Visit note: supplier of prosthetic components to orthopaedic workshops

The customer wants a right above-knee prosthetic leg with a controlled-resistance knee and pressure sensing under the foot. Workshops fit it to sockets they make themselves. They expect 1,500 legs a year.

**Wearer and use**
- Up to 136 kg (1,334 N), 3 million steps, tested to ISO 10328.
- The hip drives the leg, so the knee need not push. It must resist bending with at least 40 N m on stairs and ramps, controlled from step to step.
- It must bend at least 105 degrees, straighten by itself at the end of a swing, and stay bent when the wearer sits. People will kneel on it.
- With a flat battery, the wearer must be able to secure the knee straight by hand and walk home.
- Rain, splashes and sweat, but no swimming.

**Size and mass**
- Under trousers: at most 80 mm wide and 100 mm deep around the knee.
- Knee axis 535 mm above the floor, to match the sound leg. Workshops must be able to shorten that by up to 50 mm.
- About 3.0 kg with sock and trainer.

**What it must fit**
- The socket ends in a standard modular receiver: cup for a 25 mm dome radius, four M8 set screws. Workshops stock 30 mm tube parts and want to tilt the leg at least 5 degrees each way, both under the knee and at the ankle.
- Trainer EU 43, flat sole.
- Their chargers give 5 V through a 3.5 x 1.35 mm plug.

**Sensing and power**
- Separate pressure readings at heel, arch, ball and toes, sent by radio to their nerve-feedback unit, for 16 hours at a time.
- The knee must run 48 hours between charges.

**Cost**
- Build cost under 2,500 euros. Their buyer would rather accept some extra weight than miss this.

The designer's answer:

## What a step does to the leg

The wearer's 1,334 N acts at the ball of the foot, 126 mm ahead of the knee axis, or at the heel, 36 mm behind it.

- Ball: 1,334 x 0.126 = 168 N m, which tries to over-straighten the knee. A solid stop carries it, not the brake.
- Heel: 1,334 x 0.036 = 48 N m, which tries to bend the knee. Brake or lock carries it.

The 168 N m runs through everything from the knee stop to the ankle, so it sizes the structure.

## Resisting 40 N m inside a trouser leg

| Option | At the brief's limits | Result |
|---|---|---|
| Geared motor | 40 N m at a swing of 400 deg/s (7 rad/s) is 280 W | Pays for drive power that nobody asked for |
| One disc in magnetorheological fluid | Two faces at 42 kPa need a 61 mm radius | 122 mm across; only 100 mm is allowed |
| Many thin discs in that fluid | 84 films in a 64 mm drum | Chosen |

42 rotors run between 43 stators, each 0.2 mm thick, with 0.02 mm films. Films between radii of 21.8 and 26 mm at 42 kPa give 84 x 0.042 x 2π/3 x (26³ − 21.8³) = 53 N m.

The coil has 300 turns at 1.4 A. At 4.3 ohms it needs 6.0 V, which two lithium cells in series (7.4 V) supply. Flux runs along a 21 mm steel core, out through one side plate, across the discs and back. With 0.8 T over the 631 mm² of disc overlap, the core's 346 mm² carries 1.46 T. The spline that drives the rotors lies beside this path, so it is titanium: a magnetic one would let flux bypass the discs.

Core, coil and rotors belong to the shin; the housing turns with the thigh. No lead crosses the knee.

## Stopping, swinging and locking

The housing's rib meets a post on each fork about 36 mm below the axis. 168 N m there is 4.7 kN, or 2.3 kN a post. A polyurethane sleeve softens the first 0.5 mm, then solid metal takes over. With the body weight added, each 45 x 58 mm bearing sees about 2.4 kN, against a rating of 6.1 kN.

A spring strut, which pushes up on a lug behind the knee axis, straightens it. When the knee is straight, 27 N on a 36.5 mm lever gives 1.0 N m. The shin side, about 2.9 kg with its weight 14 mm ahead of the axis, asks 0.4 N m, and friction perhaps 0.3. The strut passes dead centre at 75 degrees, so beyond that it holds the knee bent for sitting.

For a flat battery, a hand-pressed rocker in the outer fork puts its nose in front of the rib. The heel's 48 N m becomes 1.3 kN on about 20 mm², or 65 MPa.

## From knee to floor

Two forks straddle the drum and carry half the moment each. Two 6 mm dowels, 27.3 mm apart, join each fork to the frame: 84 N m / 27.3 mm = 3.1 kN a dowel, 109 MPa in shear. Screws only clamp. A shim under the inner fork takes up the measured gap.

The pylon is 30 x 2.5 mm tube. Where it is bored to 25.3 mm it bears 168 N m / 1,310 mm³ = 128 MPa. Workshops cut its top end, which is clamped. Its lower end is never cut, so it is pressed onto a 48 mm spigot.

A hinged ankle would add bearings and bumpers that must carry the full 168 N m. A carbon leaf foot flexes without a pivot. We buy it, rated for 136 kg, rather than set up laminating for 1,500 a year.

## Steel or titanium for the adapters

Titanium would make the pyramids, clamp and tube adapter about 40% lighter. Tempered to 34 HRC, 420 stainless has about 1,050 MPa, against about 900 for annealed Ti-6Al-4V, and costs far less to buy and cut. The buyer put cost before weight, so steel it is.

| Pieces | Material | Process, and what it asks |
|---|---|---|
| Housing, forks, frame | 7075-T6 | Milled, housing and frame anodised; rounded inside corners |
| Pyramids, load cell, tube clamp, tube adapter | 420 stainless | Turned, milled, tempered; the spigot is ground |
| Core, side plates | Mild steel S235 | Turned; seal rims chromed |
| Spring link, guide, assist spring | 7075-T6, phosphor bronze, spring steel | Milled, turned, coiled |
| Rotor spline, lock rocker | Titanium grade 2, 420 stainless | Turned and milled; milled and tempered |
| Rotors, stators | Spring steel strip | Stamped, as 127,500 a year pay for dies; lapped free of burrs, which would bridge a film |
| Pylon | 7075-T6 tube | Sawn, bored, anodised |
| Shells, side caps | PC-ABS | Moulded; 0.5 to 1.5 degrees of draft on the shells |
| Knee pad, front panel | EPDM | Pressed, bonded on |
| Foot cover, stop sleeves | TPU | Moulded, stretched on |
| Sensor parts, shim, backing plate | Stainless | Laser-cut |
| Insole | Foam, PET, felt | Die-cut |
| Ankle module's case | ABS | Moulded |

Bought: foot spring, bearings, seals, cells, sensors, screws, band, sock and trainer.

## Sensing without a cable past the ankle

Seven pressure sensors lie in the insole. A cable to the knee would have to pass two adjustable joints and a tube cut to length, so a module strapped to the ankle has its own cell and is to have its own radio. In the knee, an angle sensor and four strain gauges on the load cell tell the controller when to brake. Coil and angle-sensor leads run down grooves in the forks to the board behind the frame.

## Building and servicing it

1. Stack core, coil and spline on the first side plate and slide them into the housing. Add the discs one by one; close with the second side plate.
2. Add the outer fork, strut and frame. Measure the gap, lay in the shim, and add the inner fork from the side.
3. Fill the brake under vacuum and plug it. Fit angle sensor, lock, load cell, board and shells.
4. Press the pylon onto its adapter, join it to knee and foot, and align with the set screws. Pull on foot cover, sock and trainer, and strap on the module.

Caps and shells unscrew to reach sensor, board and cells. Both knee pyramids unbolt. The brake stays closed in the workshop.

## Check against the brief

| Target | Verdict |
|---|---|
| 136 kg, 3 million steps, ISO 10328 | To be tested; the sums here use 1,334 N, so the leg must first be calculated for the standard's higher test loads |
| 40 N m | Met by calculation: 53 N m; an estimated 46 with warm coil and low pack |
| Bend 105 degrees | Met: 120 with a 38 mm socket receiver set square, which clears the rear shell by 1.5 mm; a wider or tilted one touches sooner, but past 105 |
| Straightens itself, stays bent in sitting | To be tested; the spring's 1.0 N m beats 0.7 with the thigh upright and the knee at rest, but a full swing, with the fluid's drag, must be worked out |
| Kneeling | To be tested; ribs behind the pad stand on the forks |
| Secured by hand | Provided; strength to be tested |
| Rain and sweat | To be tested; lapped shells, capped socket; the board must be varnished, and the ankle module's open charging window and switch slot covered |
| 80 x 100 mm | Met: 71 over the caps, 91 from knee pad to socket cap |
| 535 mm, 50 shorter | Met: 65 can be cut |
| 3.0 kg | Missed: about 3.4, the price of steel adapters; ask the buyer whether that will do or titanium is worth its cost |
| Modular parts, 5 degrees of tilt | Met: domes of 25 mm radius, 30 mm tube, 7 degrees at both joints |
| EU 43, flat sole | Met: 264 mm foot for a last of 43 x 6.67 = 287 mm, level from heel to ball |
| 5 V charger | Met at the knee: matching socket, charger on the board; missed at the ankle module, which charges over USB; its board and case must take a 3.5 x 1.35 mm socket instead |
| Pressure at four zones, by radio | Zones met: seven sensors; radio link not shown: ask the buyer what their feedback unit receives, and specify the module's radio to match |
| Sensing 16 hours | Met by calculation: 1 Ah / 40 mA = 25 hours, if the radio chosen keeps within that current |
| Knee 48 hours | To be tested: 2 Ah / 48 h = 42 mA, of which electronics take 25; the 0.8 Ah left give the coil 42 minutes at 1.4 A, which draws 1.14 A from the cells as it is pulsed, to be compared with the braking that two days need |
| 2,500 euros | Not costed; steel adapters and the bought foot serve it |

Weak spots, and what each needs before release:

- 53 N m slows a 136 kg wearer on stairs, but cannot hold full weight on a deeply bent knee. With a warm coil and a low pack, it falls just short of the heel's 48 N m. The knee could then give way: the coil needs fewer turns of thicker wire, with driver and fuse to suit, and the brake must show 48 N m in that state.
- The stop posts' roots have only about a tenth in hand for 3 million steps, by estimate. If they break, the wearer falls, so they must be made deeper toward the rear, and the shell's roof, whose edge lies just behind them, cut back.
- The assist spring needs shot peening for a comfortable fatigue margin.
- The brake has no reservoir. Fluid that swells with heat and leaks out takes resistance with it, and the wearer can fall, so it needs a chamber for the fluid to swell into, and the seals must be tested with warm fluid.

None of the changes named in the table and list above is in the model yet: it still has the 300-turn coil with its driver and fuse, the shallower stop posts, the uncut shell roof, the brake without a chamber and the ankle module's window for USB charging.

design.py (build123d, millimetres) builds the pieces and their assembly, and ends with product, the parts list, where each made piece names the folder of its shop programs. Its other words: bodies: what moves as one, the first standing still; joins: how the copies of a body hold; joints: a tree, each at 0 in the pose drawn; after: joints that move first; holds_by: the pair that keeps a setting, or hand, or load; stops: copies that meet at the end of a range; loops: pins that close a linkage; followers: pushed along until they touch; springs: their two ends; cables: drawn only; order: each copy with the way it comes from, and how far; show: about six seconds of the product at work; stands: false if it is held, hung or bolted down; mounted: what a wall, door or bench holds; bends: pressed aside as the other moves; part_of: the larger machine; carries: the load of its use; yearly: how many are made in a year; spec: the ratings, loads, sizes and flows of such a product. Part 1 of 3:

FILE: design.py
"""Right above-knee prosthetic leg: fluid-brake knee, pylon, leaf-spring foot, sensing insole and ankle module.

x is the knee axis (+x the outer side), +y the walking direction, z up.
"""

import math
from functools import cache

from build123d import *


# ---- Heights over the floor
KNEE_Z = 535
FOOT_PYRAMID_Z = 167

PIN_PRESS = 0.02  # seats of pressed pins are reamed so much under

# ---- Pyramid and receiver of the modular prosthetic system (30 mm tube, four M8 set screws)
DOME_R, DOME_D, DOME_CENTRE = 25, 36, -16
PYRAMID_ROOT, PYRAMID_H, PYRAMID_NECK, PYRAMID_D = 7.5, 12, 12.7, 19
PYRAMID_ROOT_R = 1.5  # it ends under the tip of a set screw at full tilt
PYRAMID_FLANK = 14  # 15 degrees in the system, cut with a 76 degree dovetail mill
FLANGE_W, FLANGE_L, FLANGE_R = 42, 36, 5  # by which the knee's two pyramids are bolted on
FLANGE_SCREWS = [(x, y) for x in (-16, 16) for y in (-13, 13)]  # M5
FLANGE_HOLE, SCALLOP_D, COLLAR_ROOT_R = 5.3, 11.6, 1  # scallops in the dome's rim let the screws pass
PILOT_W, PILOT_R, PILOT_H, PILOT_EDGE = 26, 6, 1.5, 0.4  # squares a pyramid to the knee axis and takes the leg's twist
PILOT_PLAY, PILOT_SEAT = 0.05, 1.8
TOP_FLANGE_T, TOP_COLLAR = 4.5, 2.5  # the collar keeps the screws' heads under a tilted receiver
RECEIVER_RIM, RECEIVER_D, RECEIVER_BORE, SLEEVE_D, TUBE_STOP = 3, 38, 27.5, 33.5, 20
BOSS_REACH, BOSS_W = 21, 13  # round each set screw
RECEIVER_PILOT = 20
POCKET_W, POCKET_R, POCKET_DEPTH = 27, 9, 15  # at its floor; its walls follow the pyramid's flanks, so that the threads reach far in
SET_SCREW_D, SET_SCREW_L, SET_SCREW_UP = 8, 14, 6  # the tip bears half way up the flank; over 8 of its thread hold, and 6 at full tilt
ALIGN_RANGE, SET_SCREW_BACK = 7, 1260  # degrees; the screws are backed off to align
PYLON_D, PYLON_WALL, PYLON_CHAMFER, TUBE_SEAT_D = 30, 2.5, 0.5, 30.1
ADAPTER_L, CLAMP_L = 40, 54
SPIGOT_SEAT_D, SPIGOT_L, SPIGOT_PRESS = 25.3, 48, 0.05  # the adapter's ground spigot carries the ankle's moment into the pylon, which is bored H7
SPIGOT_ROOT_R, SPIGOT_LEAD, SPIGOT_LEAD_ANGLE = 1.5, 1.5, 15
SPIGOT_BORE, SPIGOT_TIP_BORE, ADAPTER_ROOM = 18, 22, 28  # its wall thins toward the tip, so that it bends with the tube
BAND_D, BAND_FROM, BAND_TO = 36, 37, 49
EAR_W, EAR_REACH, EAR_ROOT_R = 18, 25.5, 4.5
PINCH_Y, PINCH_Z, PINCH_SEAT = -20.5, 43, 8
SLIT_W, SLIT_SAW_D, SLIT_END = 2, 50, (-38, 34)

# ---- Fluid brake, along the knee axis from its middle
ROTORS, RING_T, FILM = 42, 0.2, 0.02  # one stator more than rotors
RING_PITCH = RING_T + FILM
STACK_HALF = 9.35  # the blades are picked by thickness until their dry stack gauges 17 within 0.1
TEETH = 18
ROTOR_D, ROTOR_BORE = 52, 43.2
STATOR_D, STATOR_ROOT, STATOR_BORE, STATOR_TOOTH = 54.6, 52.4, 43.6, 3.9
SPLINE_D, SPLINE_BORE, SPLINE_EDGE, FLUTE_D, FLUTE_R = 43, 29, 0.4, 3, 22.2
CORE_D, CORE_PIN_D, CORE_END = 21, 12, 17
PLATE_D, PLATE_OUT, PLATE_PILOT, PLATE_LAND_D = 52, 14, 1, 44
CORE_HALF = STACK_HALF - PLATE_PILOT
SEAL_D, SEAL_W, SEAL_X = 55, 2.4, 11.2  # its lip runs on the side plate's chromed rim
FACE_SEAL_BORE, FACE_SEAL_CORD, FACE_GROOVE_W, FACE_GROOVE_DEPTH = 38, 1, 1.3, 0.75  # keeps the fluid from screws, dowels and coil
FILL_D, FILL_PLUG_L = 4, 4  # in the front of the drum
BOBBIN_BORE, BOBBIN_D, BOBBIN_CHEEK_D, BOBBIN_WALL, COIL_D = 21.1, 22.8, 28.8, 0.9, 28.4
TIE_R, TIE_ANGLES, TIE_HOLE, TIE_THREAD = 17, (90, 210, 330), 3.2, 7  # screws that draw fork and side plate onto the spline
DOWEL_D, DOWEL_L, DOWEL_X, DOWEL_HOLE = 3, 12, 5.7, 3.02  # between them, dowels that carry the brake's torque into the outer fork
DOWEL_CLEAR = 3.3  # in the inner fork, which the frame alone clocks
LEAD_R, LEAD_HOLE = 12.7, 2  # way out for the coil's leads
BEARING_BORE, BEARING_D, BEARING_W = 45, 58, 7  # 61809
JOURNAL_D, BEARING_SEAT_D, END_PLAY = BEARING_BORE + 0.01, BEARING_D + 0.02, 0.05  # k5 and H7: the outer rings find their place, then their bond sets

# ---- Housing (thigh side)
DRUM_D, DRUM_HALF = 64, 21
LAND_D, LAND_HALF, GROOVE_D, GROOVE_W = 52.6, 10.2, 54.8, 4
CROWN_Z, CROWN_HALF, CROWN_THREAD = 39, 18.5, 8.8
RIB_R, RIB_REAR, RIB_FRONT = 41, -12, -5.15  # its rear is the extension stop, its front the lock's catch
LUG_R, LUG_ANGLE, LUG_W, LUG_EYE, LUG_PIN = 36.5, 200, 6, 8, 4
LUG_SEAT_D, LUG_SEAT_EDGE, BUSH_PRESS, BUSH_PLAY = 5.5, 0.3, 0.04, 0.05  # H7 seat of an ISO 3547 bush, in which the strut's pin swings
ROOT_R = 4.2  # inside corners of the housing
FLEXION = 120

# ---- Forks (shin side)
FORK_D, FORK_IN, FORK_OUT = 68, 21.5, 31.5
RECESS_D, RECESS_FLOOR, SHOULDER_D = 40, 18, 48.5
LEG_OUT, LEG_STEP, LEG_END, EAR_OUT = 30, 24.5, -78, 27
LEG_GRID = [(y, z) for y in (-12, 0, 12) for z in (-57.5, -70.5)]
LEG_DOWELS, LEG_SCREWS = [LEG_GRID[0], LEG_GRID[-1]], LEG_GRID[1:-1]
LEG_HOLE, LEG_SCREW_HEAD = 4.3, 8.96  # ISO 10642 M4
LEG_DOWEL_D, LEG_DOWEL_L, LEG_DOWEL_HOLE = 6, 16, 6.05  # they carry the leg's bending moment: pressed into the frame, bonded in the forks
FORK_SHIM_T, REBATE_GAP = 0.3, 0.2  # the shim is picked, in steps of 0.05, to the gap measured under the inner fork's leg
REBATE_R, POST_ROOT_R = 3, 2  # roots of the rebate and the stop post, which the moment of every step passes
STOP_CHAMFER = POST_ROOT_R - (FORK_IN - DRUM_HALF)  # on rib and crown, clear of the post's root
EAR_LOW, EAR_END = -49, -61  # the ear backs the leg's rear edge down past the rebate's root
WIRE_WAY_ANGLE, WIRE_WAY_W = 250, 4.4
BUMPER_IN, BUMPER_OUT, BUMPER_REAR, BUMPER_LOW = 7, 15.5, -24, -42
BUMPER_WALL, BUMPER_PROUD = 2.5, 0.5  # squeezed by a fifth, a bumper hands the load to the solid root of its post
CAP_D, CAP_H, CAP_FLAT_D, CAP_WALL, CAP_SHIELD_H, CAP_FIELD = 67, 3.2, 54, 1.6, 0.8, 0.4
CAP_SCREW_R, CAP_ANGLE, CAP_THREAD = 23.5, 30, 6

# ---- Angle sensor in the inner fork
DRIVE_PIN_R, DRIVE_PIN_ANGLE, DRIVE_PIN_D, DRIVE_PIN_L, DRIVE_PIN_IN = 31, 60, 2.5, 16, 5.8
DRIVE_PIN_SEAT, PIN_SLOT_W = DRIVE_PIN_D - PIN_PRESS, 3.2
SENSOR_SEAT, SENSOR_PLATE_T, SENSOR_SCREW_R, SENSOR_ANGLE = 26.5, 1, 26, 120
SENSOR_D, SENSOR_H, SENSOR_BUSH, SENSOR_SHAFT, SENSOR_FLAT = 16, 6, 6, 4, 1.5
ARM_X, ARM_T, ARM_PLAY, ARM_WASHER_T = 30.3, 0.8, 0.015, 0.3

# ---- Lock: a rocker in the outer fork, flush with the shell. Pressed at the top, its nose enters a notch in front of the rib; pressed at the
# bottom, it comes out. With the knee bent, the end of the drum stands in its way.
LOCK_W, LOCK_FACE, LOCK_FACE_TOP, LOCK_LOW = 10, 34.3, -36.5, -57
LOCK_X, LOCK_Z, LOCK_PIN_D, LOCK_PIN_L, LOCK_SWING = 27, -45.5, 3, 20, 18  # its pivot
LOCK_NOSE_X, LOCK_NOSE_Z, NOTCH_RELIEF_D, KNOCK_OUT_D = 21.6, -30.5, 3.1, 2
KNOCK_OUT_SLANT = 15  # the way for the punch leans outward, so that it doesn't notch the leg's rear edge
LOCK_WINDOW_W, LOCK_WINDOW_TOP, LOCK_WINDOW_LOW = 10.1, -27, -52.2
LOCK_WINDOW_TOP_R, LOCK_WINDOW_LOW_R = 3.5, 2.1
DETENT_X, DETENT_Z, DIMPLE_D, DIMPLE_ANGLE = 25.5, -36.5, 2.2, 120
PLUNGER_D, PLUNGER_L, PLUNGER_BALL, PLUNGER_GAP, PLUNGER_CLEAR = 4, 9, 2.5, 0.1, 3.5
LOCK_SLOT_W, LOCK_SLOT_LOW = 14, -60.5

# ---- Frame and load cell, down from the knee axis
FRAME_TOP, FRAME_LOW, FRAME_HALF, FRAME_FOOT = -50, -165, 18, 21.5
BAY_X, BAY_TOP, BAY_LOW, BAY_R = 20.5, -76, -137, 5.5
STRUT_GAP, PIVOT_GAP, PIVOT_FLOOR = 16, 14, -155.5
FLANK_X, FLANK_Y, FLANK_Z, FLANK_SEAT = 29.5, 9, -95, 32  # the screw in each flank of the shell
SHELL_SCREWS = [(-21, -63.5), (21, -63.5), (0, -160.5)]
BOARD_SCREWS = [(x, z) for x in (-12, 12) for z in (-63.5, -141)]
LOAD_CELL_L, LOAD_CELL_D, LOAD_CELL_BORE, LOAD_BORE_DEPTH = 23, 27, 22, 20
LOAD_FLANGE_T, LOAD_WAIST_L, LOAD_FILLET = 6, 13, 3
PILLAR_THREAD, LEG_THREAD, LOAD_THREAD = 7.5, 10, 11.3
GAUGE_Z = -LOAD_FLANGE_T - LOAD_WAIST_L / 2

# ---- Extension spring strut
PIVOT_Y, PIVOT_Z, PIVOT_D, PIVOT_L = 12, -146, 5, 40
STRUT_D, ROD_D, ROD_L, ROD_SEAT, ROD_SPIGOT, ROD_IN, CLEVIS_L, CLEVIS_SLOT, CLEVIS_GAP = 13, 5, 55, 49, 7, 9, 12, 9, 6.3
LINK_T, LINK_BOW = 4, 3  # its shank is bowed forward, clear of the shell's roof and the board
GUIDE_D, GUIDE_SEAT, GUIDE_END, GUIDE_TAIL, GUIDE_FLOOR = 9.2, 8, 52.5, 5.5, 7
GUIDE_BORE, GUIDE_MOUTH, VENT_D, VENT_Z = 5.08, 5.8, 1.5, 6.5
SPRING_WIRE, SPRING_COILS, SPRING_FREE = 1.4, 29, 116  # soft, since every step works it through its stroke

# ---- Electrics of the knee
BOARD_T, BOARD_W, BOARD_TOP, BOARD_LOW, STANDOFF = 1.6, 33, -43.5, -145, 8
BOARD_Y = -FRAME_HALF - STANDOFF
LAMP_AT, BUTTON_AT, JACK_AT, JACK_D, JACK_H = (0, -47.5), (-9, -52.5), (0, -73), 10.5, 12.5
PLUGS = {"coil": (13, -84, 90), "outer cell": (13, -96, 90), "sensor": (-13, -84, 270), "inner cell": (-13, -96, 270), "gauges": (0, -141.5, 0)}  # x, z, turn
CELL_T, CELL_W, CELL_L, TAPE_T = 10, 34, 52, 1.5  # 103450
CELL_Z = (BAY_TOP + BAY_LOW) / 2
TAPE_W, TAPE_L = 28, 44

# ---- Shell. Rows: z, half width, reach to the rear, reach to the front, fullness
SHELL_ROWS = [(-191, 24, 25, 25, 0.68), (-188, 26.5, 27.5, 27.5, 0.68), (-182, 27.5, 29, 29, 0.68), (-156, 29.5, 34, 31, 0.7), (-130, 32, 38, 33, 0.7),
              (-105, 34.5, 41, 36.5, 0.73), (-78, 35, 40.5, 39, 0.75), (-55, 34.5, 37, 42, 0.8), (-38, 34, 34, 45.5, 0.83), (-20, 34, 31, 48, 0.86),
              (0, 34, 30, 47.5, 0.88), (15, 34, 30, 45.5, 0.88)]
SHELL_WALL, SHELL_LOW, SHELL_MOUTH_D, SHELL_GAP = 2.2, -190, 44, 0.5
SHELL_HORN_ANGLE, KNEE_CAP_ANGLE = 230, 20
ROOF_Y, ROOF_Z, ROOF_SLOPE = -25.2, -38.2, 30  # sheds water off the board, and lies clear of a 38 mm receiver at full flexion
LAP_T, LAP_L, LAP_PLAY = 1, 1.5, 0.1  # the front half's lip inside the rear half
KNEEL_RIBS_Z, KNEEL_RIB_T, KNEEL_RIB_Y = (6, -1, -8, -15, -22), 0.9, 20  # behind the knee pad
SCOOP = [(3, -103, 1.5), (23, -114, 2), (14, -176, 3), (3, -178, 2)]  # the sunk field of each flank: y, z and corner radius
FACET = [(15, -42, 3), (26, -38, 3), (26, -110, 1), (15, -91, 8)]  # a narrower one above it
RECESS_DEPTH, LABEL_W, LABEL_TOP = 0.6, 30, -131
PANEL_TOP, PANEL_LOW, PANEL_W, PANEL_LOW_W, GUARD_PROUD = -29, -167, 34, 27, 1.8
PAD_TOP, PAD_LOW, PAD_W = 8, -25, 38
SHELL_BOSS_D, INSERT_D, INSERT_L, INSERT_HOLE = 7.4, 4, 4, 12.5
DRAFT = 1

# ---- Foot. Rows: z, heel, toe, half width at the heel and at the ball, length of the nose, x of its tip
SOLE_H, INSOLE_T, FOIL_T, CLOTH_T, SOCK_T = 14, 2, 0.5, 1, 1
FOOT_Z = SOLE_H + INSOLE_T + FOIL_T + CLOTH_T + SOCK_T
ANKLE = (-33, 27, 28, 28, 27, 0)
FOOT_ROWS = [(12, -58, 190, 26, 37, 70, -12), (24, -65, 198, 32, 43, 78, -12), (32, -66, 198, 33, 43, 78, -12), (40, -66, 186, 33, 41, 74, -11),
             (47, -65, 155, 33, 37, 66, -9), (55, -63, 120, 32, 33, 54, -6), (68, -60, 84, 31, 30, 46, -3), (85, -57, 58, 30, 29, 36, 0),
             (104, -58, 44, 32, 29, 30, 0), (113, -54, 38, 32, 28, 28, 0), (121, -40, 31, 29, 28, 27, 0), (131, *ANKLE), (180, *ANKLE),
             (188, -32, 25, 26, 26, 25, 0), (194, -27, 20, 21, 21, 20, 0)]
SHOE_ROWS = [(12, -72, 212, 40, 47, 92, -12), (28, -73, 211, 42, 48, 92, -12), (42, -72, 200, 42, 46, 84, -11), (52, -71, 165, 42, 42, 72, -9),
             (62, -69, 124, 41, 38, 58, -6), (78, -67, 86, 39, 36, 46, -2), (95, -64, 60, 37, 34, 36, 0), (104, -63, 54, 37, 34, 34, 0)]
SOLE_ROWS = [(0, -72, 210, 39, 45, 92, -12), (5, -74, 215, 41, 48, 95, -12), (SOLE_H, -74, 215, 42, 48, 95, -12)]
COLLAR = [(-54, 92), (-44, 83), (-33, 71), (-10, 67), (14, 71), (34, 86), (44, 100)]  # the trainer's top line, y and z
COVER_TOP, COVER_WALL = 104, 2.8
SOCK_TOP, SHOE_EASE, COUNTER_TOP, OUTSOLE_T = 193, 2.3, 60, 2.5
LEAF_Z, LEAF_HEEL, LEAF_TOE, LEAF_BALL_Y = FOOT_Z + COVER_WALL, -55, 181, 142
LEAF_T, LEAF_END_T, LEAF_FLAT_FROM = 6, 3.5, 45  # thickest under the keel
LEAF_HEEL_W, LEAF_W, LEAF_SPLIT, HEEL_SPLIT_TO, TOE_SPLIT_FROM = 44, 56, 4.2, 10, 122
KEEL_T, KEEL_TOE_T, KEEL_W, KEEL_Y, KEEL_TOP, KEEL_TOE = 8, 6.5, 42, -8, 159.5, 110
KEEL_BEND_R, KEEL_BACK_R = 80, 88  # inside and outside
KEEL_BOLTS_Z, TOE_BOLTS_X, TOE_BOLTS_Y = (148, 129), (-10.5, 10.5), 90
KEEL_TOP_R, KEEL_BOLT_HOLE, TOE_BOLT_HOLE, TOE_BOLT_HEAD = 8, 8.5, 6.6, 13.44
HEEL_SEAT_TO, TOE_SEAT_FROM, HEEL_LIP, SEAT_PLAY = -36, 166, 7, 0.2  # where the cover holds the sole plate
FOOT_FLANGE, SHANK_W, SHANK_R, SHANK_THREAD, BACKING_T = 4, 22, 3, 11, 3
SHANK_FULL, SHANK_END, SHANK_END_DEPTH = -17, -52, 11  # as deep as the dome allows down to the upper bolt, then tapered
WEDGE_FROM, WEDGE_TO, WEDGE_W = 4, 44, 40

# ---- Insole
INSOLE = [(-26, -62, 27), (26, -62, 27), (42, 148, 70), (12, 194, 34), (-38, 194, 28), (-41, 125, 300)]  # corners and their radii
HEEL_Y, BALL_Y = -36, 126
PRESSURE_AT = [(0, HEEL_Y), (14, 20), (18, 75), (22, 118), (-22, BALL_Y), (0, 146), (-14, 170)]
PRESSURE_D, TRACK_W, LEAD_Y = 15, 4, 42

# ---- Ankle module and its band
MODULE_AT, MODULE_LEAN = (31.5, -10, 75), 3.5
MODULE_T, MODULE_W, MODULE_H, MODULE_HEAD, MODULE_SPLIT, MODULE_WALL = 22, 40, 111, 86, 14, 2
MODULE_BOARD_X, MODULE_BOARD_W, MODULE_BOARD_L = 5, 35, 105
MODULE_SCREWS = [(y, z) for y in (-13, 13) for z in (27, 104)]
MODULE_SCREW_SEAT = 2.2
WINDOW_Z, WINDOW_H, WINDOW_FROM = 12, 15, 3
SWITCH_X, SWITCH_Z, SWITCH_LEGS, SWITCH_SLOT_W, SWITCH_TAB_X, SWITCH_TAB_W = 17.2, 95, 8.2, 5, 19.5, 11.5  # in the front edge of the head
MODULE_PLUG, MODULE_CELL_PLUG, LEAD_NOTCH_W = (13, 15), (0, 25), 10
PATCH_W, PATCH_FROM, PATCH_T = 18, 21, 1
STRAP_W, STRAP_T, STRAP_TOP, STRAP_SLANT, STRAP_MID = 24, 1, 178, 15, 153

THREADS = {2.5: (0.45, 2.05), 3: (0.5, 2.5), 4: (0.7, 3.3), 5: (0.8, 4.2), 8: (1.25, 6.8)}  # metric coarse: pitch and tap drill
LOW = (Align.CENTER, Align.CENTER, Align.MIN)
HIGH = (Align.CENTER, Align.CENTER, Align.MAX)


# ---- Shared geometry

def polar(radius, angle):
    return radius * math.cos(math.radians(angle)), radius * math.sin(math.radians(angle))


def tan(angle):
    return math.tan(math.radians(angle))


def outline(points):
    """A closed face through points; a third number is the radius of the arc that leads to that point."""
    with BuildSketch() as sketch:
        with BuildLine():
            for a, b in zip(points, [*points[1:], points[0]]):
                RadiusArc(a[:2], b[:2], b[2]) if len(b) > 2 else Line(a[:2], b)
        make_face()
    return sketch.sketch


def rounded(corners):
    """A polygon of (x, y, corner radius)."""
    with BuildSketch() as sketch:
        add(outline([c[:2] for c in corners]))
        for x, y, radius in corners:
            if radius:
                fillet(sketch.vertices().sort_by_distance((x, y, 0))[0], radius)
    return sketch.sketch


def grown(face, amount):
    with BuildSketch() as sketch:
        add(face)
        if amount:
            offset(amount=amount, kind=Kind.INTERSECTION)
    return sketch.sketch


def nearest(shapes, *points):
    return [shapes.sort_by_distance((*p, 0))[0] for p in points]


def turned(profile):
    """A profile of (radius, z), revolved about z."""
    with BuildPart() as part:
        with BuildSketch(Plane.XZ):
            add(outline(profile))
        revolve(axis=Axis.Z)
    return part.part


def blind_hole(d, depth, drill, more):
    """A reamed or tapped hole down from the origin, and the drilled hole that goes on under it."""
    return turned([(0, 0), (d / 2, 0), (d / 2, -depth), (drill / 2, -depth), (drill / 2, -depth - more), (0, -depth - more - 0.18 * drill)])


def tapped(d, depth):
    pitch, drill = THREADS[d]
    return blind_hole(d, depth, drill, 1.6 * pitch)


def reamed(d, depth):
    return blind_hole(d, depth, round(d - 0.2, 1), 0.6)


def prism(sketch, plane, amount, both=False):
    with BuildPart() as part:
        with BuildSketch(plane):
            add(sketch)
        extrude(amount=amount, dir=plane.z_dir, both=both)
    return part.part


def pilot_outline(play=0):
    with BuildSketch() as sketch:
        RectangleRounded(PILOT_W + 2 * play, PILOT_W + 2 * play, PILOT_R + play)
    return sketch.sketch


def flange_seat(thread_depth):
    """Pocket and threads for a pyramid's flange, down from the origin."""
    with BuildPart() as seat:
        add(prism(pilot_outline(PILOT_PLAY), Plane.XY, -PILOT_SEAT))
        with Locations(*FLANGE_SCREWS):
            add(tapped(5, thread_depth))
    return seat.part


def even(rows, count):
    """Rows at even steps along curves that pass through the given rows without overshoot."""
    steps = [math.sqrt(math.hypot(b[0] - a[0], max(abs(v - u) for u, v in zip(a[1:], b[1:])))) for a, b in zip(rows, rows[1:])]
    rates = [[(v - u) / h for u, v in zip(a, b)] for a, b, h in zip(rows, rows[1:], steps)]
    slopes = [rates[0], *([2 * p * q / (p + q) if p * q > 0 else 0 for p, q in zip(a, b)] for a, b in zip(rates, rates[1:])), rates[-1]]
    out = []
    for i in range(count):
        s, k = i * sum(steps) / (count - 1), 0
        while k < len(steps) - 1 and s > steps[k]:
            s, k = s - steps[k], k + 1
        t, h = s / steps[k], steps[k]
        out.append([(1 + 2 * t) * (1 - t) ** 2 * a + t * (1 - t) ** 2 * h * p + t * t * (3 - 2 * t) * b + t * t * (t - 1) * h * q
                    for a, b, p, q in zip(rows[k], rows[k + 1], slopes[k], slopes[k + 1])])
    return out


def with_offsets(rows, grow):
    """Each row, with how far each of its sizes moves when the surface grows square to itself."""
    for k, row in enumerate(rows):
        a, b = rows[max(k - 1, 0)], rows[min(k + 1, len(rows) - 1)]
        yield row, [grow * math.hypot(1, (v - u) / (b[0] - a[0])) for u, v in zip(a, b)]


LUG_AT = polar(LUG_R, LUG_ANGLE)
TIES = [polar(TIE_R, a) for a in TIE_ANGLES]
DOWELS = [polar(TIE_R, a + 60) for a in TIE_ANGLES]
CAP_SCREWS = [polar(CAP_SCREW_R, CAP_ANGLE + a) for a in (0, 180)]
SENSOR_SCREWS = [polar(SENSOR_SCREW_R, SENSOR_ANGLE + a) for a in (0, 180)]
DRIVE_PIN_AT = polar(DRIVE_PIN_R, DRIVE_PIN_ANGLE)
REBATE_TOP = FRAME_TOP + REBATE_GAP + REBATE_R
STRUT_L = math.dist(LUG_AT, (PIVOT_Y, PIVOT_Z))
SPRING_L = STRUT_L - ROD_SEAT - GUIDE_SEAT
TOP_PYRAMID_Z = CROWN_Z + TOP_FLANGE_T + TOP_COLLAR
LOW_PYRAMID_Z = KNEE_Z + FRAME_LOW - LOAD_CELL_L
PYLON_Z = FOOT_PYRAMID_Z + RECEIVER_RIM + ADAPTER_L
PYLON_L = LOW_PYRAMID_Z - RECEIVER_RIM - TUBE_STOP - PYLON_Z


# ---- Fluid brake

def rocked(x, z, angle):
    """A point of the lock's rocker, with its top swung inward by an angle."""
    point = Vector(x - LOCK_X, z - LOCK_Z).rotate(Axis.Z, angle)
    return LOCK_X + point.X, LOCK_Z + point.Y


NOTCH_FLOOR = rocked(LOCK_NOSE_X, LOCK_NOSE_Z, LOCK_SWING)[0]


def housing_outline(with_lug=False):
    """Drum, crown for the pyramid, and stop rib with the buttress in front of it, seen along the axis."""
    r, tip = DRUM_D / 2, 270 + math.degrees(math.asin(RIB_FRONT / RIB_R))
    with BuildSketch() as sketch:
        Polygon((0, 0), (RIB_REAR, 0), (RIB_REAR, -RIB_R), (RIB_FRONT, -RIB_R), polar(RIB_R, tip), polar(r, tip + math.degrees(math.acos(r / RIB_R))), align=None)
        Circle(RIB_R, mode=Mode.INTERSECT)
        Circle(r)
        brow = math.degrees(math.atan2(CROWN_Z, CROWN_HALF + 2) - math.acos(r / math.hypot(CROWN_Z, CROWN_HALF + 2)))
        Polygon((-CROWN_HALF, 0), polar(r, brow), (CROWN_HALF + 2, CROWN_Z), (-CROWN_HALF, CROWN_Z), align=None)
        fillet(nearest(sketch.vertices(), (RIB_REAR, -r), (-CROWN_HALF, r - 6), (CROWN_HALF + 2, CROWN_Z)), ROOT_R)
        fillet(nearest(sketch.vertices(), (RIB_REAR, -RIB_R), (-CROWN_HALF, CROWN_Z)), 0.5)
        if with_lug:
            with Locations(polar(LUG_R / 2, LUG_ANGLE)):
                SlotCenterToCenter(LUG_R, LUG_EYE, rotation=LUG_ANGLE)
            fillet(nearest(sketch.vertices(), polar(r, LUG_ANGLE - 7), polar(r, LUG_ANGLE + 7)), ROOT_R)
    return sketch.sketch


def housing_notch():
    """Room for the lock's nose, with its corner relieved."""
    with BuildSketch() as sketch:
        with Locations((RIB_FRONT, LOCK_NOSE_Z)):
            Rectangle(2 * LOCK_W, RIB_R / 3, align=(Align.MIN, Align.MAX))
            with Locations(polar(NOTCH_RELIEF_D / 2 - 0.1, -45)):
                Circle(NOTCH_RELIEF_D / 2)
    return sketch.sketch


def stop_places(inset=0):
    """Where a bumper lies on the housing: at full extension and at full flexion."""
    with BuildSketch() as sketch:
        for angle in (0, -FLEXION):
            add(bumper_outline(inset), rotation=angle)
    return sketch.sketch


# Bearing seat, seal seat and grooved land of one end, each with its lead-in
HOUSING_BORE = [(BEARING_SEAT_D / 2 + 0.3, DRUM_HALF), (BEARING_SEAT_D / 2, DRUM_HALF - 0.3), (BEARING_SEAT_D / 2, PLATE_OUT - END_PLAY), (SEAL_D / 2 + 0.3, PLATE_OUT - END_PLAY),
                (SEAL_D / 2, SEAL_X + SEAL_W - 0.2), (SEAL_D / 2, SEAL_X), (LAND_D / 2 + 0.6, SEAL_X), (LAND_D / 2, LAND_HALF)]


def housing_grooves():
    with BuildSketch() as sketch:
        Circle(LAND_D / 2)
        with PolarLocations(GROOVE_D / 2 - 1, TEETH):
            Rectangle(2, GROOVE_W)
    return sketch.sketch


def make_housing():
    with BuildPart() as housing:
        add(prism(housing_outline(), Plane.YZ, DRUM_HALF, both=True))
        add(prism(housing_outline(with_lug=True), Plane.YZ, LUG_W / 2, both=True))
        with Locations(Plane.YZ):
            add(turned([(0, DRUM_HALF), *HOUSING_BORE, *[(r, -z) for r, z in HOUSING_BORE[::-1]], (0, -DRUM_HALF)]), mode=Mode.SUBTRACT)
        add(prism(housing_grooves(), Plane.YZ, SEAL_X, both=True), mode=Mode.SUBTRACT)
        add(prism(housing_notch(), Plane.YZ.offset(NOTCH_FLOOR), DRUM_HALF), mode=Mode.SUBTRACT)
        with Locations((0, 0, CROWN_Z)):
            add(flange_seat(CROWN_THREAD), mode=Mode.SUBTRACT)
        with Locations(Plane.YZ * Location(LUG_AT)):
            Cylinder(LUG_SEAT_D / 2, LUG_W, mode=Mode.SUBTRACT)
        with Locations(Plane.YZ.offset(LUG_W / 2) * Location(LUG_AT)):
            Cone(LUG_SEAT_D / 2, LUG_SEAT_D / 2 + LUG_SEAT_EDGE, LUG_SEAT_EDGE, align=HIGH, mode=Mode.SUBTRACT)
        for side in (1, -1):
            with BuildSketch(Plane.YZ.offset(side * DRUM_HALF)):
                add(stop_places(-STOP_CHAMFER))
            extrude(amount=STOP_CHAMFER, both=True, taper=45, mode=Mode.SUBTRACT)
        with Locations(Plane((-DRUM_HALF, *DRIVE_PIN_AT), z_dir=(-1, 0, 0))):
            add(reamed(DRIVE_PIN_SEAT, DRIVE_PIN_IN), mode=Mode.SUBTRACT)
        with Locations(Plane((0, DRUM_D / 2, 0), z_dir=(0, 1, 0))):  # filling hole, into a groove
            Hole(FILL_D / 2, (DRUM_D - GROOVE_D) / 2)
    return housing.part


def rotor_outline():
    with BuildSketch() as sketch:
        Circle(ROTOR_D / 2)
        Circle(ROTOR_BORE / 2, mode=Mode.SUBTRACT)
        with PolarLocations(FLUTE_R, TEETH):
            Circle(FLUTE_D / 2 - 0.04)
    return sketch.sketch


def stator_outline():
    with BuildSketch() as sketch:
        Circle(STATOR_ROOT / 2)
        with PolarLocations(STATOR_D / 2 - 1, TEETH):
            RectangleRounded(2, STATOR_TOOTH, 0.3)
        Circle(STATOR_BORE / 2, mode=Mode.SUBTRACT)
    return sketch.sketch


def make_rotor():
    return prism(rotor_outline(), Plane.XY, RING_T)


def make_stator():
    return prism(stator_outline(), Plane.XY, RING_T)


SPLINE_OUTSIDE = [(SPLINE_D / 2 - SPLINE_EDGE, STACK_HALF), (SPLINE_D / 2, STACK_HALF - SPLINE_EDGE), (SPLINE_D / 2, -STACK_HALF)]  # a lead-in for the rotors
SPLINE_INSIDE = [(SPLINE_BORE / 2 + SPLINE_EDGE, STACK_HALF), (SPLINE_BORE / 2, STACK_HALF - SPLINE_EDGE), (SPLINE_BORE / 2, SPLINE_EDGE - STACK_HALF),
                 (SPLINE_BORE / 2 + SPLINE_EDGE, -STACK_HALF)]


def make_inner_spline():
    with BuildPart() as spline:
        add(turned(SPLINE_OUTSIDE + SPLINE_INSIDE[::-1]))
        with PolarLocations(FLUTE_R, TEETH):
            Hole(FLUTE_D / 2)
        with Locations(*DOWELS):
            Hole(DOWEL_HOLE / 2)
        with Locations(*TIES):
            Hole(THREADS[3][1] / 2)
        with Locations(*[Plane((*at, way * STACK_HALF), z_dir=(0, 0, way)) for at in TIES for way in (1, -1)]):
            Hole(1.5, TIE_THREAD)
    return spline.part


CORE_PROFILE = [(CORE_PIN_D / 2 - 0.5, CORE_END), (CORE_PIN_D / 2 - 0.02, CORE_END - 0.5), (CORE_PIN_D / 2 - 0.02, CORE_HALF), (CORE_D / 2, CORE_HALF)]


def make_core():
    return turned([(0, CORE_END), *CORE_PROFILE, *[(r, -z) for r, z in CORE_PROFILE[::-1]], (0, -CORE_END)])


PLATE_INNER_SIDE = [(SPLINE_BORE / 2 - 0.3, CORE_HALF), (SPLINE_BORE / 2 - 0.02, CORE_HALF + 0.3), (SPLINE_BORE / 2 - 0.02, STACK_HALF),
                    (PLATE_D / 2 - 0.3, STACK_HALF), (PLATE_D / 2, STACK_HALF + 0.3)]
# It bears on the fork alone, stands clear of the bearing, and leads the seal's lip onto the rim
PLATE_OUTER_SIDE = [(PLATE_LAND_D / 2, PLATE_OUT), (PLATE_LAND_D / 2 + 1, PLATE_OUT - 0.2), (PLATE_D / 2 - 0.3, PLATE_OUT - 0.2), (PLATE_D / 2, PLATE_OUT - 1)]
PLATE_BORE = [(CORE_PIN_D / 2 + 0.5, CORE_HALF), (CORE_PIN_D / 2, CORE_HALF + 0.5), (CORE_PIN_D / 2, PLATE_OUT)]


def make_side_plate():
    with BuildPart() as plate:
        with BuildSketch(Plane.XZ):
            add(outline(PLATE_INNER_SIDE + PLATE_OUTER_SIDE[::-1] + PLATE_BORE[::-1]))
            with Locations(((FACE_SEAL_BORE + FACE_GROOVE_W) / 2, STACK_HALF)):
                Rectangle(FACE_GROOVE_W, 2 * FACE_GROOVE_DEPTH, mode=Mode.SUBTRACT)
        revolve(axis=Axis.Z)
        with BuildSketch():
            with Locations(*TIES):
                Circle(TIE_HOLE / 2)
            with Locations(*DOWELS):
                Circle((DOWEL_D - PIN_PRESS) / 2)
            with Locations((0, -LEAD_R)):
                Circle(LEAD_HOLE / 2)
        extrude(amount=PLATE_OUT, mode=Mode.SUBTRACT)
    return plate.part


def make_bobbin():
    end, cheek, lean = CORE_HALF, CORE_HALF - BOBBIN_WALL, CORE_HALF * tan(0.6)
    half = [(BOBBIN_BORE / 2 + lean, end), (BOBBIN_CHEEK_D / 2, end), (BOBBIN_CHEEK_D / 2, cheek + 0.05), (BOBBIN_D / 2, cheek - 0.05)]
    with BuildPart() as bobbin:
        add(turned([(BOBBIN_BORE / 2, 0), *half, *[(r, -z) for r, z in half[::-1]]]))
        with Locations((0, -BOBBIN_D / 2 - 2.1, end)):  # notch for the leads
            Box(LEAD_HOLE + 1, 4, 2 * BOBBIN_WALL + 0.2, mode=Mode.SUBTRACT)
    return bobbin.part


def make_coil():
    with BuildPart() as coil:
        Cylinder(COIL_D / 2, 2 * (CORE_HALF - BOBBIN_WALL) - 0.1)
        Hole(BOBBIN_D / 2)
    return coil.part


# ---- Forks, stops, lock and angle sensor

def bumper_outline(inset=0):
    """Its front meets the rib at full extension, its slanted top the crown at full flexion."""
    along, across = polar(1, 90 + FLEXION), polar(CROWN_HALF, 180 + FLEXION)

    def top(y):
        return across[1] + (y - across[0]) * along[1] / along[0]

    with BuildSketch() as sketch:
        add(rounded([(BUMPER_REAR, BUMPER_LOW, 3), (RIB_REAR, BUMPER_LOW, 3), (RIB_REAR, top(RIB_REAR), 3), (BUMPER_REAR, top(BUMPER_REAR), 3)]))
        if inset:
            offset(amount=-inset)
    return sketch.sketch


def make_bumper():
    with BuildPart() as bumper:
        with BuildSketch():
            add(bumper_outline())
            add(bumper_outline(BUMPER_WALL + 0.1), mode=Mode.SUBTRACT)  # stretched over its post
        extrude(amount=BUMPER_OUT - BUMPER_IN, dir=(0, 0, 1))
    return bumper.part


def fork_outline():
    r, ear = FORK_D / 2, BUMPER_REAR + BUMPER_PROUD
    with BuildSketch() as sketch:
        Circle(r)
        add(rounded([(ear, 0, 0), (ear, EAR_LOW, 3), (-FRAME_HALF, EAR_END, 7), (-FRAME_HALF, LEG_END, 5), (FRAME_HALF, LEG_END, 5), (FRAME_HALF, 0, 0)]))
        fillet(nearest(sketch.vertices(), *[(y, -math.sqrt(r * r - y * y)) for y in (ear, FRAME_HALF)]), 7)
    return sketch.sketch


def wire_way():
    """Groove for a lead from the recess to the rear edge, and the relief that clears the shell there."""
    with BuildSketch() as sketch:
        with Locations(polar(38, WIRE_WAY_ANGLE)):
            SlotCenterToCenter(44, WIRE_WAY_W, rotation=WIRE_WAY_ANGLE)
        add(outline([polar(FORK_D / 2, 210), polar(70, 210), (-FRAME_HALF, LEG_END), (-FRAME_HALF, EAR_LOW), polar(FORK_D / 2, WIRE_WAY_ANGLE)])
            - Circle(FORK_D / 2, mode=Mode.PRIVATE))
    return sketch.sketch


def stop_post(side):
    """The solid part of a post, with its rounded root."""
    root = Plane.YZ.offset(side * FORK_IN)
    with BuildPart() as post:
        add(prism(bumper_outline(-2 * POST_ROOT_R), root, side * POST_ROOT_R))
        add(prism(bumper_outline(BUMPER_PROUD), root, side * (BUMPER_OUT - FORK_IN)))
        fillet(post.faces().filter_by(Plane.YZ).sort_by(Axis.X)[1].inner_wires()[0].edges(), POST_ROOT_R)
        add(prism(fork_outline(), Plane.YZ, side * FORK_OUT), mode=Mode.INTERSECT)
    return post.part


def leg_step(side):
    """The floor of a fork's rebate; the inner one leaves room for the shim."""
    return LEG_STEP + FORK_SHIM_T * (side < 0)


def fork(side):
    """What both forks share; side is 1 for the outer one and -1 for the inner."""
    def at(x):
        return Plane.YZ.offset(side * x)

    def inward(x, points):
        return [Plane((side * x, y, z), z_dir=(side, 0, 0)) for y, z in points]

    with BuildPart() as part:
        add(prism(fork_outline(), at(FORK_IN), side * (LEG_OUT - FORK_IN)))
        with BuildSketch(at(LEG_OUT)):
            Circle(FORK_D / 2)
        extrude(amount=side * (FORK_OUT - LEG_OUT))
        with Locations(*inward(0, [(0, 0)])):  # bearing seat with its shoulder
            add(turned([(0, PLATE_OUT), (JOURNAL_D / 2 - 0.4, PLATE_OUT), (JOURNAL_D / 2, PLATE_OUT + 0.4), (JOURNAL_D / 2, DRUM_HALF),
                        (SHOULDER_D / 2, DRUM_HALF), (SHOULDER_D / 2, FORK_IN), (0, FORK_IN)]))
        add(stop_post(side))
        add(prism(bumper_outline(BUMPER_WALL), at(BUMPER_IN), side * (BUMPER_OUT - BUMPER_IN)))  # spigot for the bumper
        with BuildSketch(Plane.XZ):  # rebate for the frame
            with Locations((0, REBATE_TOP)):
                RectangleRounded(2 * leg_step(side), FORK_D, REBATE_R, align=(Align.CENTER, Align.MAX))
        extrude(amount=FORK_D / 2, both=True, mode=Mode.SUBTRACT)
        with Locations(*inward(FORK_OUT, [(0, 0)])):
            CounterBoreHole(CORE_PIN_D / 2, RECESS_D / 2, FORK_OUT - RECESS_FLOOR)
        add(prism(wire_way(), at(EAR_OUT), side * (FORK_OUT - EAR_OUT)), mode=Mode.SUBTRACT)
        with Locations(*inward(RECESS_FLOOR, TIES)):
            Hole(TIE_HOLE / 2)
        with Locations(*inward(RECESS_FLOOR, DOWELS)):
            Hole((DOWEL_HOLE if side > 0 else DOWEL_CLEAR) / 2)
        with Locations(*inward(LEG_OUT, LEG_DOWELS)):
            Hole(LEG_DOWEL_HOLE / 2)
        with Locations(*inward(LEG_OUT, LEG_SCREWS)):
            CounterSinkHole(LEG_HOLE / 2, LEG_SCREW_HEAD / 2, counter_sink_angle=90)
        with Locations(*inward(FORK_OUT, CAP_SCREWS)):
            add(tapped(2.5, CAP_THREAD), mode=Mode.SUBTRACT)
    return part.part


def lock_window():
    half = [(LOCK_WINDOW_W / 2, LOCK_WINDOW_LOW, LOCK_WINDOW_LOW_R), (LOCK_WINDOW_W / 2, LOCK_WINDOW_TOP, LOCK_WINDOW_TOP_R)]
    return rounded(half + [(-y, z, r) for y, z, r in half[::-1]])


KNOCK_OUT = Plane((LOCK_X, -LOCK_PIN_L / 2, LOCK_Z), z_dir=(*polar(1, KNOCK_OUT_SLANT - 90), 0))


def make_outer_fork():
    with BuildPart() as part:
        add(fork(1))
        with Locations(Plane((RECESS_FLOOR, 0, -LEAD_R), z_dir=(1, 0, 0))):
            Hole(LEAD_HOLE)
        add(prism(lock_window(), Plane.YZ.offset(FORK_IN), FORK_OUT - FORK_IN), mode=Mode.SUBTRACT)
        with Locations(Plane((LOCK_X, FRAME_HALF, LOCK_Z), z_dir=(0, 1, 0))):  # seat of the rocker's pin, and a way for a punch behind it
            add(reamed(LOCK_PIN_D - PIN_PRESS, FRAME_HALF + LOCK_PIN_L / 2), mode=Mode.SUBTRACT)
        with Locations(KNOCK_OUT):
            Cylinder(KNOCK_OUT_D / 2, FRAME_HALF, align=LOW, mode=Mode.SUBTRACT)
        with Locations(Plane((DETENT_X, FRAME_HALF, DETENT_Z), z_dir=(0, 1, 0))):  # thread for the ball plunger
            CounterBoreHole(PLUNGER_D / 2, PLUNGER_D / 2 + 0.25, PLUNGER_CLEAR, FRAME_HALF)
    return part.part


def pin_slot():
    with BuildSketch() as sketch:
        with BuildLine(mode=Mode.PRIVATE):
            arc = CenterArc((0, 0), DRIVE_PIN_R, DRIVE_PIN_ANGLE - 2, FLEXION + 4)
        SlotArc(arc, PIN_SLOT_W)
    return sketch.sketch


def arm_pocket():
    r, start, end = DRIVE_PIN_R + PIN_SLOT_W / 2, DRIVE_PIN_ANGLE - 12, DRIVE_PIN_ANGLE + FLEXION + 12
    with BuildSketch() as sketch:
        add(outline([(0, 0), polar(r, start), (*polar(r, end), -r)]))
        fillet(nearest(sketch.vertices(), polar(r, start), polar(r, end)), 2.5)
    return sketch.sketch


def sensor_seat():
    with BuildSketch() as sketch:
        SlotCenterToCenter(2 * SENSOR_SCREW_R, 10, rotation=SENSOR_ANGLE)
    return sketch.sketch

def make_inner_fork():
    face = Plane.YZ.offset(-FORK_OUT)
    with BuildPart() as part:
        add(fork(-1))
        add(prism(arm_pocket(), face, FORK_OUT - LEG_OUT), mode=Mode.SUBTRACT)
        add(prism(pin_slot(), face, FORK_OUT - FORK_IN), mode=Mode.SUBTRACT)
        add(prism(sensor_seat(), face, FORK_OUT - SENSOR_SEAT), mode=Mode.SUBTRACT)
        with BuildSketch(face):
            with Locations(*SENSOR_SCREWS):
                Circle(1.25)
        extrude(amount=FORK_OUT - FORK_IN, mode=Mode.SUBTRACT)
    return part.part


def fork_shim_outline():
    with BuildSketch() as sketch:
        with Locations((0, (FRAME_TOP + LEG_END) / 2)):
            RectangleRounded(2 * FRAME_HALF - 1, FRAME_TOP - LEG_END - 1, 4.5)
        with Locations(*LEG_SCREWS):
            Circle(LEG_HOLE / 2 + 0.1, mode=Mode.SUBTRACT)
        with Locations(*LEG_DOWELS):
            Circle(LEG_DOWEL_D / 2 + 0.2, mode=Mode.SUBTRACT)
    return sketch.sketch


def make_fork_shim():
    return prism(fork_shim_outline(), Plane.XY, FORK_SHIM_T)


def sensor_plate_outline():
    with BuildSketch() as sketch:
        SlotCenterToCenter(2 * SENSOR_SCREW_R, 6.5)
        Circle(SENSOR_D / 2 + 1)
        fillet(sketch.vertices().filter_by(lambda v: abs(v.X) < SENSOR_D and abs(v.Y) > 1), 8)
        Circle(SENSOR_BUSH / 2 + 0.1, mode=Mode.SUBTRACT)
        with PolarLocations(SENSOR_SCREW_R, 2):
            Circle(1.4, mode=Mode.SUBTRACT)
    return sketch.sketch


def make_sensor_plate():
    return prism(sensor_plate_outline(), Plane.XY, SENSOR_PLATE_T)


def d_section(play=0):
    with BuildSketch() as sketch:
        Circle(SENSOR_SHAFT / 2 + play)
        with Locations((SENSOR_FLAT + play + 1, 0)):
            Rectangle(2, SENSOR_SHAFT, mode=Mode.SUBTRACT)
    return sketch.sketch


def sensor_arm_outline(play=ARM_PLAY):
    with BuildSketch() as sketch:
        add(rounded([(-4.5, -4.5, 4), (DRIVE_PIN_R + 1, -2.4, 0.6), (DRIVE_PIN_R + 1, 2.4, 0.6), (-4.5, 4.5, 4)]))
        with Locations((DRIVE_PIN_R + 1, 0)):  # open fork for the housing's pin
            SlotCenterToCenter(3, DRIVE_PIN_D + 0.25, mode=Mode.SUBTRACT)
        add(d_section(play), mode=Mode.SUBTRACT)
    return sketch.sketch


def make_sensor_arm():
    return prism(sensor_arm_outline(), Plane.XY, ARM_T)


DIMPLES = [rocked(DETENT_X, DETENT_Z, angle) for angle in (0, -LOCK_SWING)]  # open and locked
DIMPLE_DEPTH = DIMPLE_D / 2 / tan(DIMPLE_ANGLE / 2)
BALL_DIP = DIMPLE_DEPTH - PLUNGER_BALL / 2 * (1 / polar(1, DIMPLE_ANGLE / 2)[1] - 1)


def rocker_outline():
    """Nose, thumb face, tail that rests on the fork, and hub: x and z."""
    hub = LOCK_Z - LOCK_PIN_D
    return rounded([(LOCK_NOSE_X, LOCK_NOSE_Z, 0), (LOCK_X, LOCK_NOSE_Z, 1), (LOCK_FACE, LOCK_FACE_TOP, 1), (LEG_OUT + 2.5, LOCK_LOW, 1.5), (LEG_OUT, LOCK_LOW, 0.5),
                    (LEG_OUT, hub, 1.6), (LEG_STEP, hub, 1), (LOCK_NOSE_X, -RIB_R - 1, 2)])


def make_lock_rocker():
    with BuildPart() as rocker:
        add(prism(rocker_outline(), Plane.XZ, LOCK_W / 2, both=True))
        with Locations(Plane.XZ * Location((LOCK_X, LOCK_Z))):
            Hole(LOCK_PIN_D / 2 + 0.05)
        with Locations(*[Plane((x, LOCK_W / 2, z), z_dir=(0, 1, 0)) for x, z in DIMPLES]):
            Cone(0, DIMPLE_D / 2, DIMPLE_DEPTH, align=HIGH, mode=Mode.SUBTRACT)
    return rocker.part


def make_side_cap():
    r, flat = CAP_D / 2, CAP_FLAT_D / 2
    with BuildPart() as cap:
        add(turned([(0, CAP_H), (flat, CAP_H), (r - 0.05, 1, 12), (r, 0), (r - 3, 0), (flat - 0.5, CAP_H - CAP_WALL), (0, CAP_H - CAP_WALL)]))
        with BuildSketch(Plane.XY.offset(CAP_H)):  # three-cornered shield
            RegularPolygon(34, 3, rotation=90)
            fillet(vertices(), 9)
        extrude(amount=CAP_SHIELD_H, taper=30)
        with BuildSketch(Plane.XY.offset(CAP_H + CAP_SHIELD_H).reverse()):  # a field sunk in it leaves a rim
            RegularPolygon(25, 3, rotation=-90)
            fillet(vertices(), 5)
        extrude(amount=CAP_FIELD, taper=30, mode=Mode.SUBTRACT)
        with BuildSketch(Plane.XY.offset(CAP_H - CAP_WALL)):  # hollow behind it, which clears the sensor's screw
            RegularPolygon(33, 3, rotation=90)
            fillet(vertices(), 8.5)
        extrude(amount=CAP_SHIELD_H, taper=30, mode=Mode.SUBTRACT)
        with PolarLocations(CAP_SCREW_R, 2):
            Cone(3, 3.2, CAP_H - 1, align=LOW)
        with Locations((0, 0, CAP_H)), PolarLocations(CAP_SCREW_R, 2):
            CounterSinkHole(1.4, 2.8, counter_sink_angle=90)
    return cap.part


# ---- Frame and spring strut

def frame_outline():
    half = [(STRUT_GAP / 2, FRAME_TOP, 1), (LEG_STEP, FRAME_TOP, 0.5), (LEG_STEP, FLANK_Z + 12, BAY_R), (FLANK_X, FLANK_Z + 6, 2), (FLANK_X, FLANK_Z - 6, 2),
            (LEG_STEP, FLANK_Z - 12, BAY_R), (LEG_STEP, BAY_LOW, 10), (FRAME_FOOT, FRAME_LOW, 1)]
    inner = [(PIVOT_GAP / 2, PIVOT_FLOOR, BAY_R), (PIVOT_GAP / 2, BAY_LOW, 1), (BAY_X, BAY_LOW, BAY_R), (BAY_X, BAY_TOP, BAY_R), (STRUT_GAP / 2, BAY_TOP, 1)]
    right = inner + half
    return rounded(right + [(-x, z, r) for x, z, r in right[::-1]])


def make_frame():
    with BuildPart() as frame:
        with BuildSketch(Plane.XZ):
            add(frame_outline())
            with Locations(*SHELL_SCREWS):
                Circle(1.7, mode=Mode.SUBTRACT)
        extrude(amount=FRAME_HALF, both=True)
        with Locations(*[Plane((x, -FRAME_HALF, z), z_dir=(0, -1, 0)) for x, z in BOARD_SCREWS]):
            add(tapped(3, PILLAR_THREAD), mode=Mode.SUBTRACT)
        for side in (1, -1):
            with Locations(*[Plane((side * LEG_STEP, y, z), z_dir=(side, 0, 0)) for y, z in LEG_SCREWS]):
                add(tapped(4, LEG_THREAD), mode=Mode.SUBTRACT)
            with Locations(Plane((side * FLANK_X, FLANK_Y, FLANK_Z), z_dir=(side, 0, 0))):
                Hole(1.5, FLANK_X - BAY_X)
        with Locations(Plane((0, PIVOT_Y, PIVOT_Z), z_dir=(1, 0, 0))):
            Hole((PIVOT_D - PIN_PRESS) / 2)
        with Locations(*[Plane((0, y, z), z_dir=(1, 0, 0)) for y, z in LEG_DOWELS]):
            Hole((LEG_DOWEL_D - PIN_PRESS) / 2)
        with Locations(Location((0, 0, FRAME_LOW), (0, 180, 0))):
            add(flange_seat(LOAD_THREAD), mode=Mode.SUBTRACT)
    return frame.part


def link_outline():
    """Clevis, shank and spring seat, seen along the pin: y and z."""
    r, seat, end = LUG_EYE / 2, ROD_SEAT - 2, ROD_SEAT + ROD_SPIGOT
    rear, front = LINK_T / 2 - LINK_BOW, -LINK_T / 2 - LINK_BOW
    return rounded([(r, -r, r - 0.1), (r, CLEVIS_L / 2, 4), (rear, CLEVIS_L + 7, 6), (rear, seat - 4.5, 5), (STRUT_D / 2, seat, 0), (STRUT_D / 2, end, 0), (-STRUT_D / 2, end, 0),
                    (-STRUT_D / 2, seat, 4), (front, seat - 6, 4), (front, CLEVIS_L + 9, 6), (-r, CLEVIS_L, 6), (-r, -r, r - 0.1)])


def make_spring_link():
    with BuildPart() as link:
        add(prism(link_outline(), Plane.YZ, STRUT_D / 2, both=True))
        with Locations((0, 0, ROD_SEAT)):  # spigot that centres the spring
            add(ring(GUIDE_D, 2 * STRUT_D, ROD_SPIGOT), mode=Mode.SUBTRACT)
        with Locations((0, 0, ROD_SEAT + ROD_SPIGOT)):
            add(reamed(ROD_D - PIN_PRESS, ROD_IN), mode=Mode.SUBTRACT)
        with Locations((0, 0, CLEVIS_SLOT)):
            Box(CLEVIS_GAP, STRUT_D, 2 * CLEVIS_L, align=HIGH, mode=Mode.SUBTRACT)
        with Locations(Plane.YZ):
            Hole((LUG_PIN - PIN_PRESS) / 2)
    return link.part


GUIDE_PROFILE = [(GUIDE_D / 2 - 0.5, GUIDE_END), (GUIDE_D / 2, GUIDE_END - 1.5), (GUIDE_D / 2, GUIDE_SEAT), (STRUT_D / 2, GUIDE_SEAT)]
GUIDE_HEEL = [(STRUT_D / 2 - 1.5, -GUIDE_TAIL), (STRUT_D / 2, 1.5 - GUIDE_TAIL)]


def make_spring_guide():
    with BuildPart() as guide:
        add(turned([(0, GUIDE_END), *GUIDE_PROFILE, *GUIDE_HEEL[::-1], (0, -GUIDE_TAIL)]))
        with Locations((0, 0, GUIDE_END)):
            add(reamed(GUIDE_BORE, GUIDE_END - GUIDE_FLOOR), mode=Mode.SUBTRACT)
            Cone(0, GUIDE_MOUTH / 2, GUIDE_MOUTH / 2, align=HIGH, mode=Mode.SUBTRACT)
        with Locations(Plane.YZ):
            Hole(PIVOT_D / 2 + 0.025)
            with Locations((0, VENT_Z)):
                Hole(VENT_D / 2)
    return guide.part


def make_spring():
    return ring(STRUT_D - 2 * SPRING_WIRE, STRUT_D, SPRING_L)


# ---- Shell

@cache
def calf(side, grow=0):
    """The front (1) or rear (-1) half of the shell as a solid, grown or shrunk square to its surface."""
    sections = []
    for (z, half, rear, front, full), more in with_offsets(even(SHELL_ROWS, 24), grow):
        a, b = side * (half + more[1]), front + more[3] if side > 0 else -rear - more[2]
        quarter = [(a, 0, z), (a - b * full * tan(1.5 * DRAFT), b * full, z), (a * full, b, z), (0, b, z)]
        sections.append(Wire([Edge.make_bezier(*quarter), Edge.make_bezier(*[(-x, y, z) for x, y, z in quarter[::-1]]), Edge.make_line((-a, 0, z), (a, 0, z))]))
    return Solid.make_loft(sections)


def shell_horn(side):
    """Where the top edge of a half leaves the fork ring: y and z."""
    return polar(FORK_D / 2 + SHELL_GAP, KNEE_CAP_ANGLE if side > 0 else SHELL_HORN_ANGLE)


def shell_side_view(side, low, roof=0):
    """What a half takes up, seen along the knee axis, from its floor to its top edge, or to the underside of a roof so thick."""
    r, far = FORK_D / 2 + SHELL_GAP, 55
    horn, eaves = shell_horn(side), ROOF_Z - roof / polar(1, ROOF_SLOPE)[0]
    rear = [*[(ROOF_Y, z) for z in sorted({ROOF_Z, eaves}, reverse=True)], (-far, eaves - (far + ROOF_Y) * tan(ROOF_SLOPE))]
    view = outline([(-side, low), (-side, -r), (0, -r), (*horn, -side * r), *([(far, horn[1] - 3)] if side > 0 else rear), (side * far, low + far * tan(DRAFT))])
    return prism(view, Plane.YZ, far, both=True)


def lock_slot():
    with BuildPart() as slot:
        with BuildSketch(Plane.YZ.offset(LEG_OUT)):
            SlotOverall(-2 * LOCK_SLOT_LOW, LOCK_SLOT_W, rotation=90)
        extrude(amount=LOCK_W)
    return slot.part


def seam_band(outer, inner, length, more=0):
    """A strip of the seam between two depths under the surface, carried into the rear half."""
    def section(depth):
        return calf(1, -depth).faces().filter_by(Plane.XZ)[0]

    with BuildPart() as band:
        extrude(section(outer) - section(inner), amount=length, dir=(0, -1, 0))
        with Locations((0, 0, SHELL_LOW + 5 - more)):
            Box(2 * FORK_D, 4 * length, LOCK_SLOT_LOW - SHELL_LOW - 7 + 2 * more, align=LOW, mode=Mode.INTERSECT)
    return band.part


def seam_lip():
    return seam_band(SHELL_WALL - LAP_T, SHELL_WALL, LAP_L)


def seam_rebate():
    return seam_band(SHELL_WALL - LAP_T - LAP_PLAY, SHELL_WALL + 1, LAP_L + 2 * LAP_PLAY, 0.5)


def flank_scoop(side):
    with BuildPart() as scoop:
        for field in (SCOOP, FACET):
            add(prism(rounded(field), Plane.YZ, side * FORK_D))
        add(calf(1, -RECESS_DEPTH), mode=Mode.SUBTRACT)
    return scoop.part


def kneeling_ribs():
    """They stand on both fork rings, and bridge the way of the housing's rib between them."""
    with BuildPart() as ribs:
        with BuildSketch(Plane.XZ.offset(-KNEEL_RIB_Y)):
            with Locations(*[(0, z) for z in KNEEL_RIBS_Z]):
                Rectangle(FORK_D, KNEEL_RIB_T)
        extrude(amount=-30, taper=-DRAFT / 2)
        with Locations(Plane.YZ):
            Cylinder(FORK_D / 2 + 0.2, 2 * FORK_D, mode=Mode.SUBTRACT)
            Cylinder(RIB_R + 0.7, 2 * FORK_IN + 0.4, mode=Mode.SUBTRACT)
    return ribs.part


def shell_mouth():
    with BuildPart() as mouth:
        with Locations((0, 0, SHELL_LOW + 1)):
            Cylinder(SHELL_MOUTH_D / 2, 6)
    return mouth.part


def panel_outline():
    return rounded([(-PANEL_LOW_W / 2, PANEL_LOW, 4), (PANEL_LOW_W / 2, PANEL_LOW, 4), (PANEL_W / 2, PANEL_TOP, 4), (-PANEL_W / 2, PANEL_TOP, 4)])


def pad_outline():
    half = [(PAD_W / 2 - 6, PAD_LOW, 7), (PAD_W / 2, PAD_TOP - 9, 8), (PAD_W / 2 - 6, PAD_TOP, 5)]
    return rounded(half + [(-x, z, r) for x, z, r in half[::-1]])


def label_outline():
    return rounded([(-LABEL_W / 2, SHELL_LOW + 4, 2), (LABEL_W / 2, SHELL_LOW + 4, 2), (LABEL_W / 2, LABEL_TOP, 5), (-LABEL_W / 2, LABEL_TOP, 5)])


def through_skin(sketch, side, more=0):
    """A sketch in x and z, carried through the front or the back of the shell."""
    return prism(grown(sketch, more), Plane.XZ.offset(-side * 15), -side * 40)


@cache
def shell_outside(side):
    with BuildPart() as part:
        add(calf(side))
        add(shell_side_view(side, SHELL_LOW), mode=Mode.INTERSECT)
        for field in (panel_outline(), pad_outline()) if side > 0 else (label_outline(),):
            add(through_skin(field, side, 0.2) - calf(side, -RECESS_DEPTH), mode=Mode.SUBTRACT)
    return part.part


@cache
def shell_room(side):
    """The hollow of a half, less its bosses, pads and ribs."""
    with BuildPart() as part:
        add(calf(side, -SHELL_WALL))
        add(shell_side_view(side, SHELL_LOW + SHELL_WALL, SHELL_WALL), mode=Mode.INTERSECT)
        if side < 0:
            with BuildSketch(Plane.XZ.offset(FRAME_HALF)):
                with Locations(*SHELL_SCREWS):
                    Circle(SHELL_BOSS_D / 2)
            extrude(amount=25, taper=-DRAFT, mode=Mode.SUBTRACT)
        else:
            with BuildSketch(Plane.XZ.offset(-FRAME_HALF - 8)):
                with Locations((FLANK_X + 3, FLANK_Z), (-FLANK_X - 3, FLANK_Z)):
                    Rectangle(6, 9)
            extrude(amount=FRAME_HALF + 12 - FLANK_Y, taper=0.6, mode=Mode.SUBTRACT)
            add(kneeling_ribs(), mode=Mode.SUBTRACT)
    return part.part
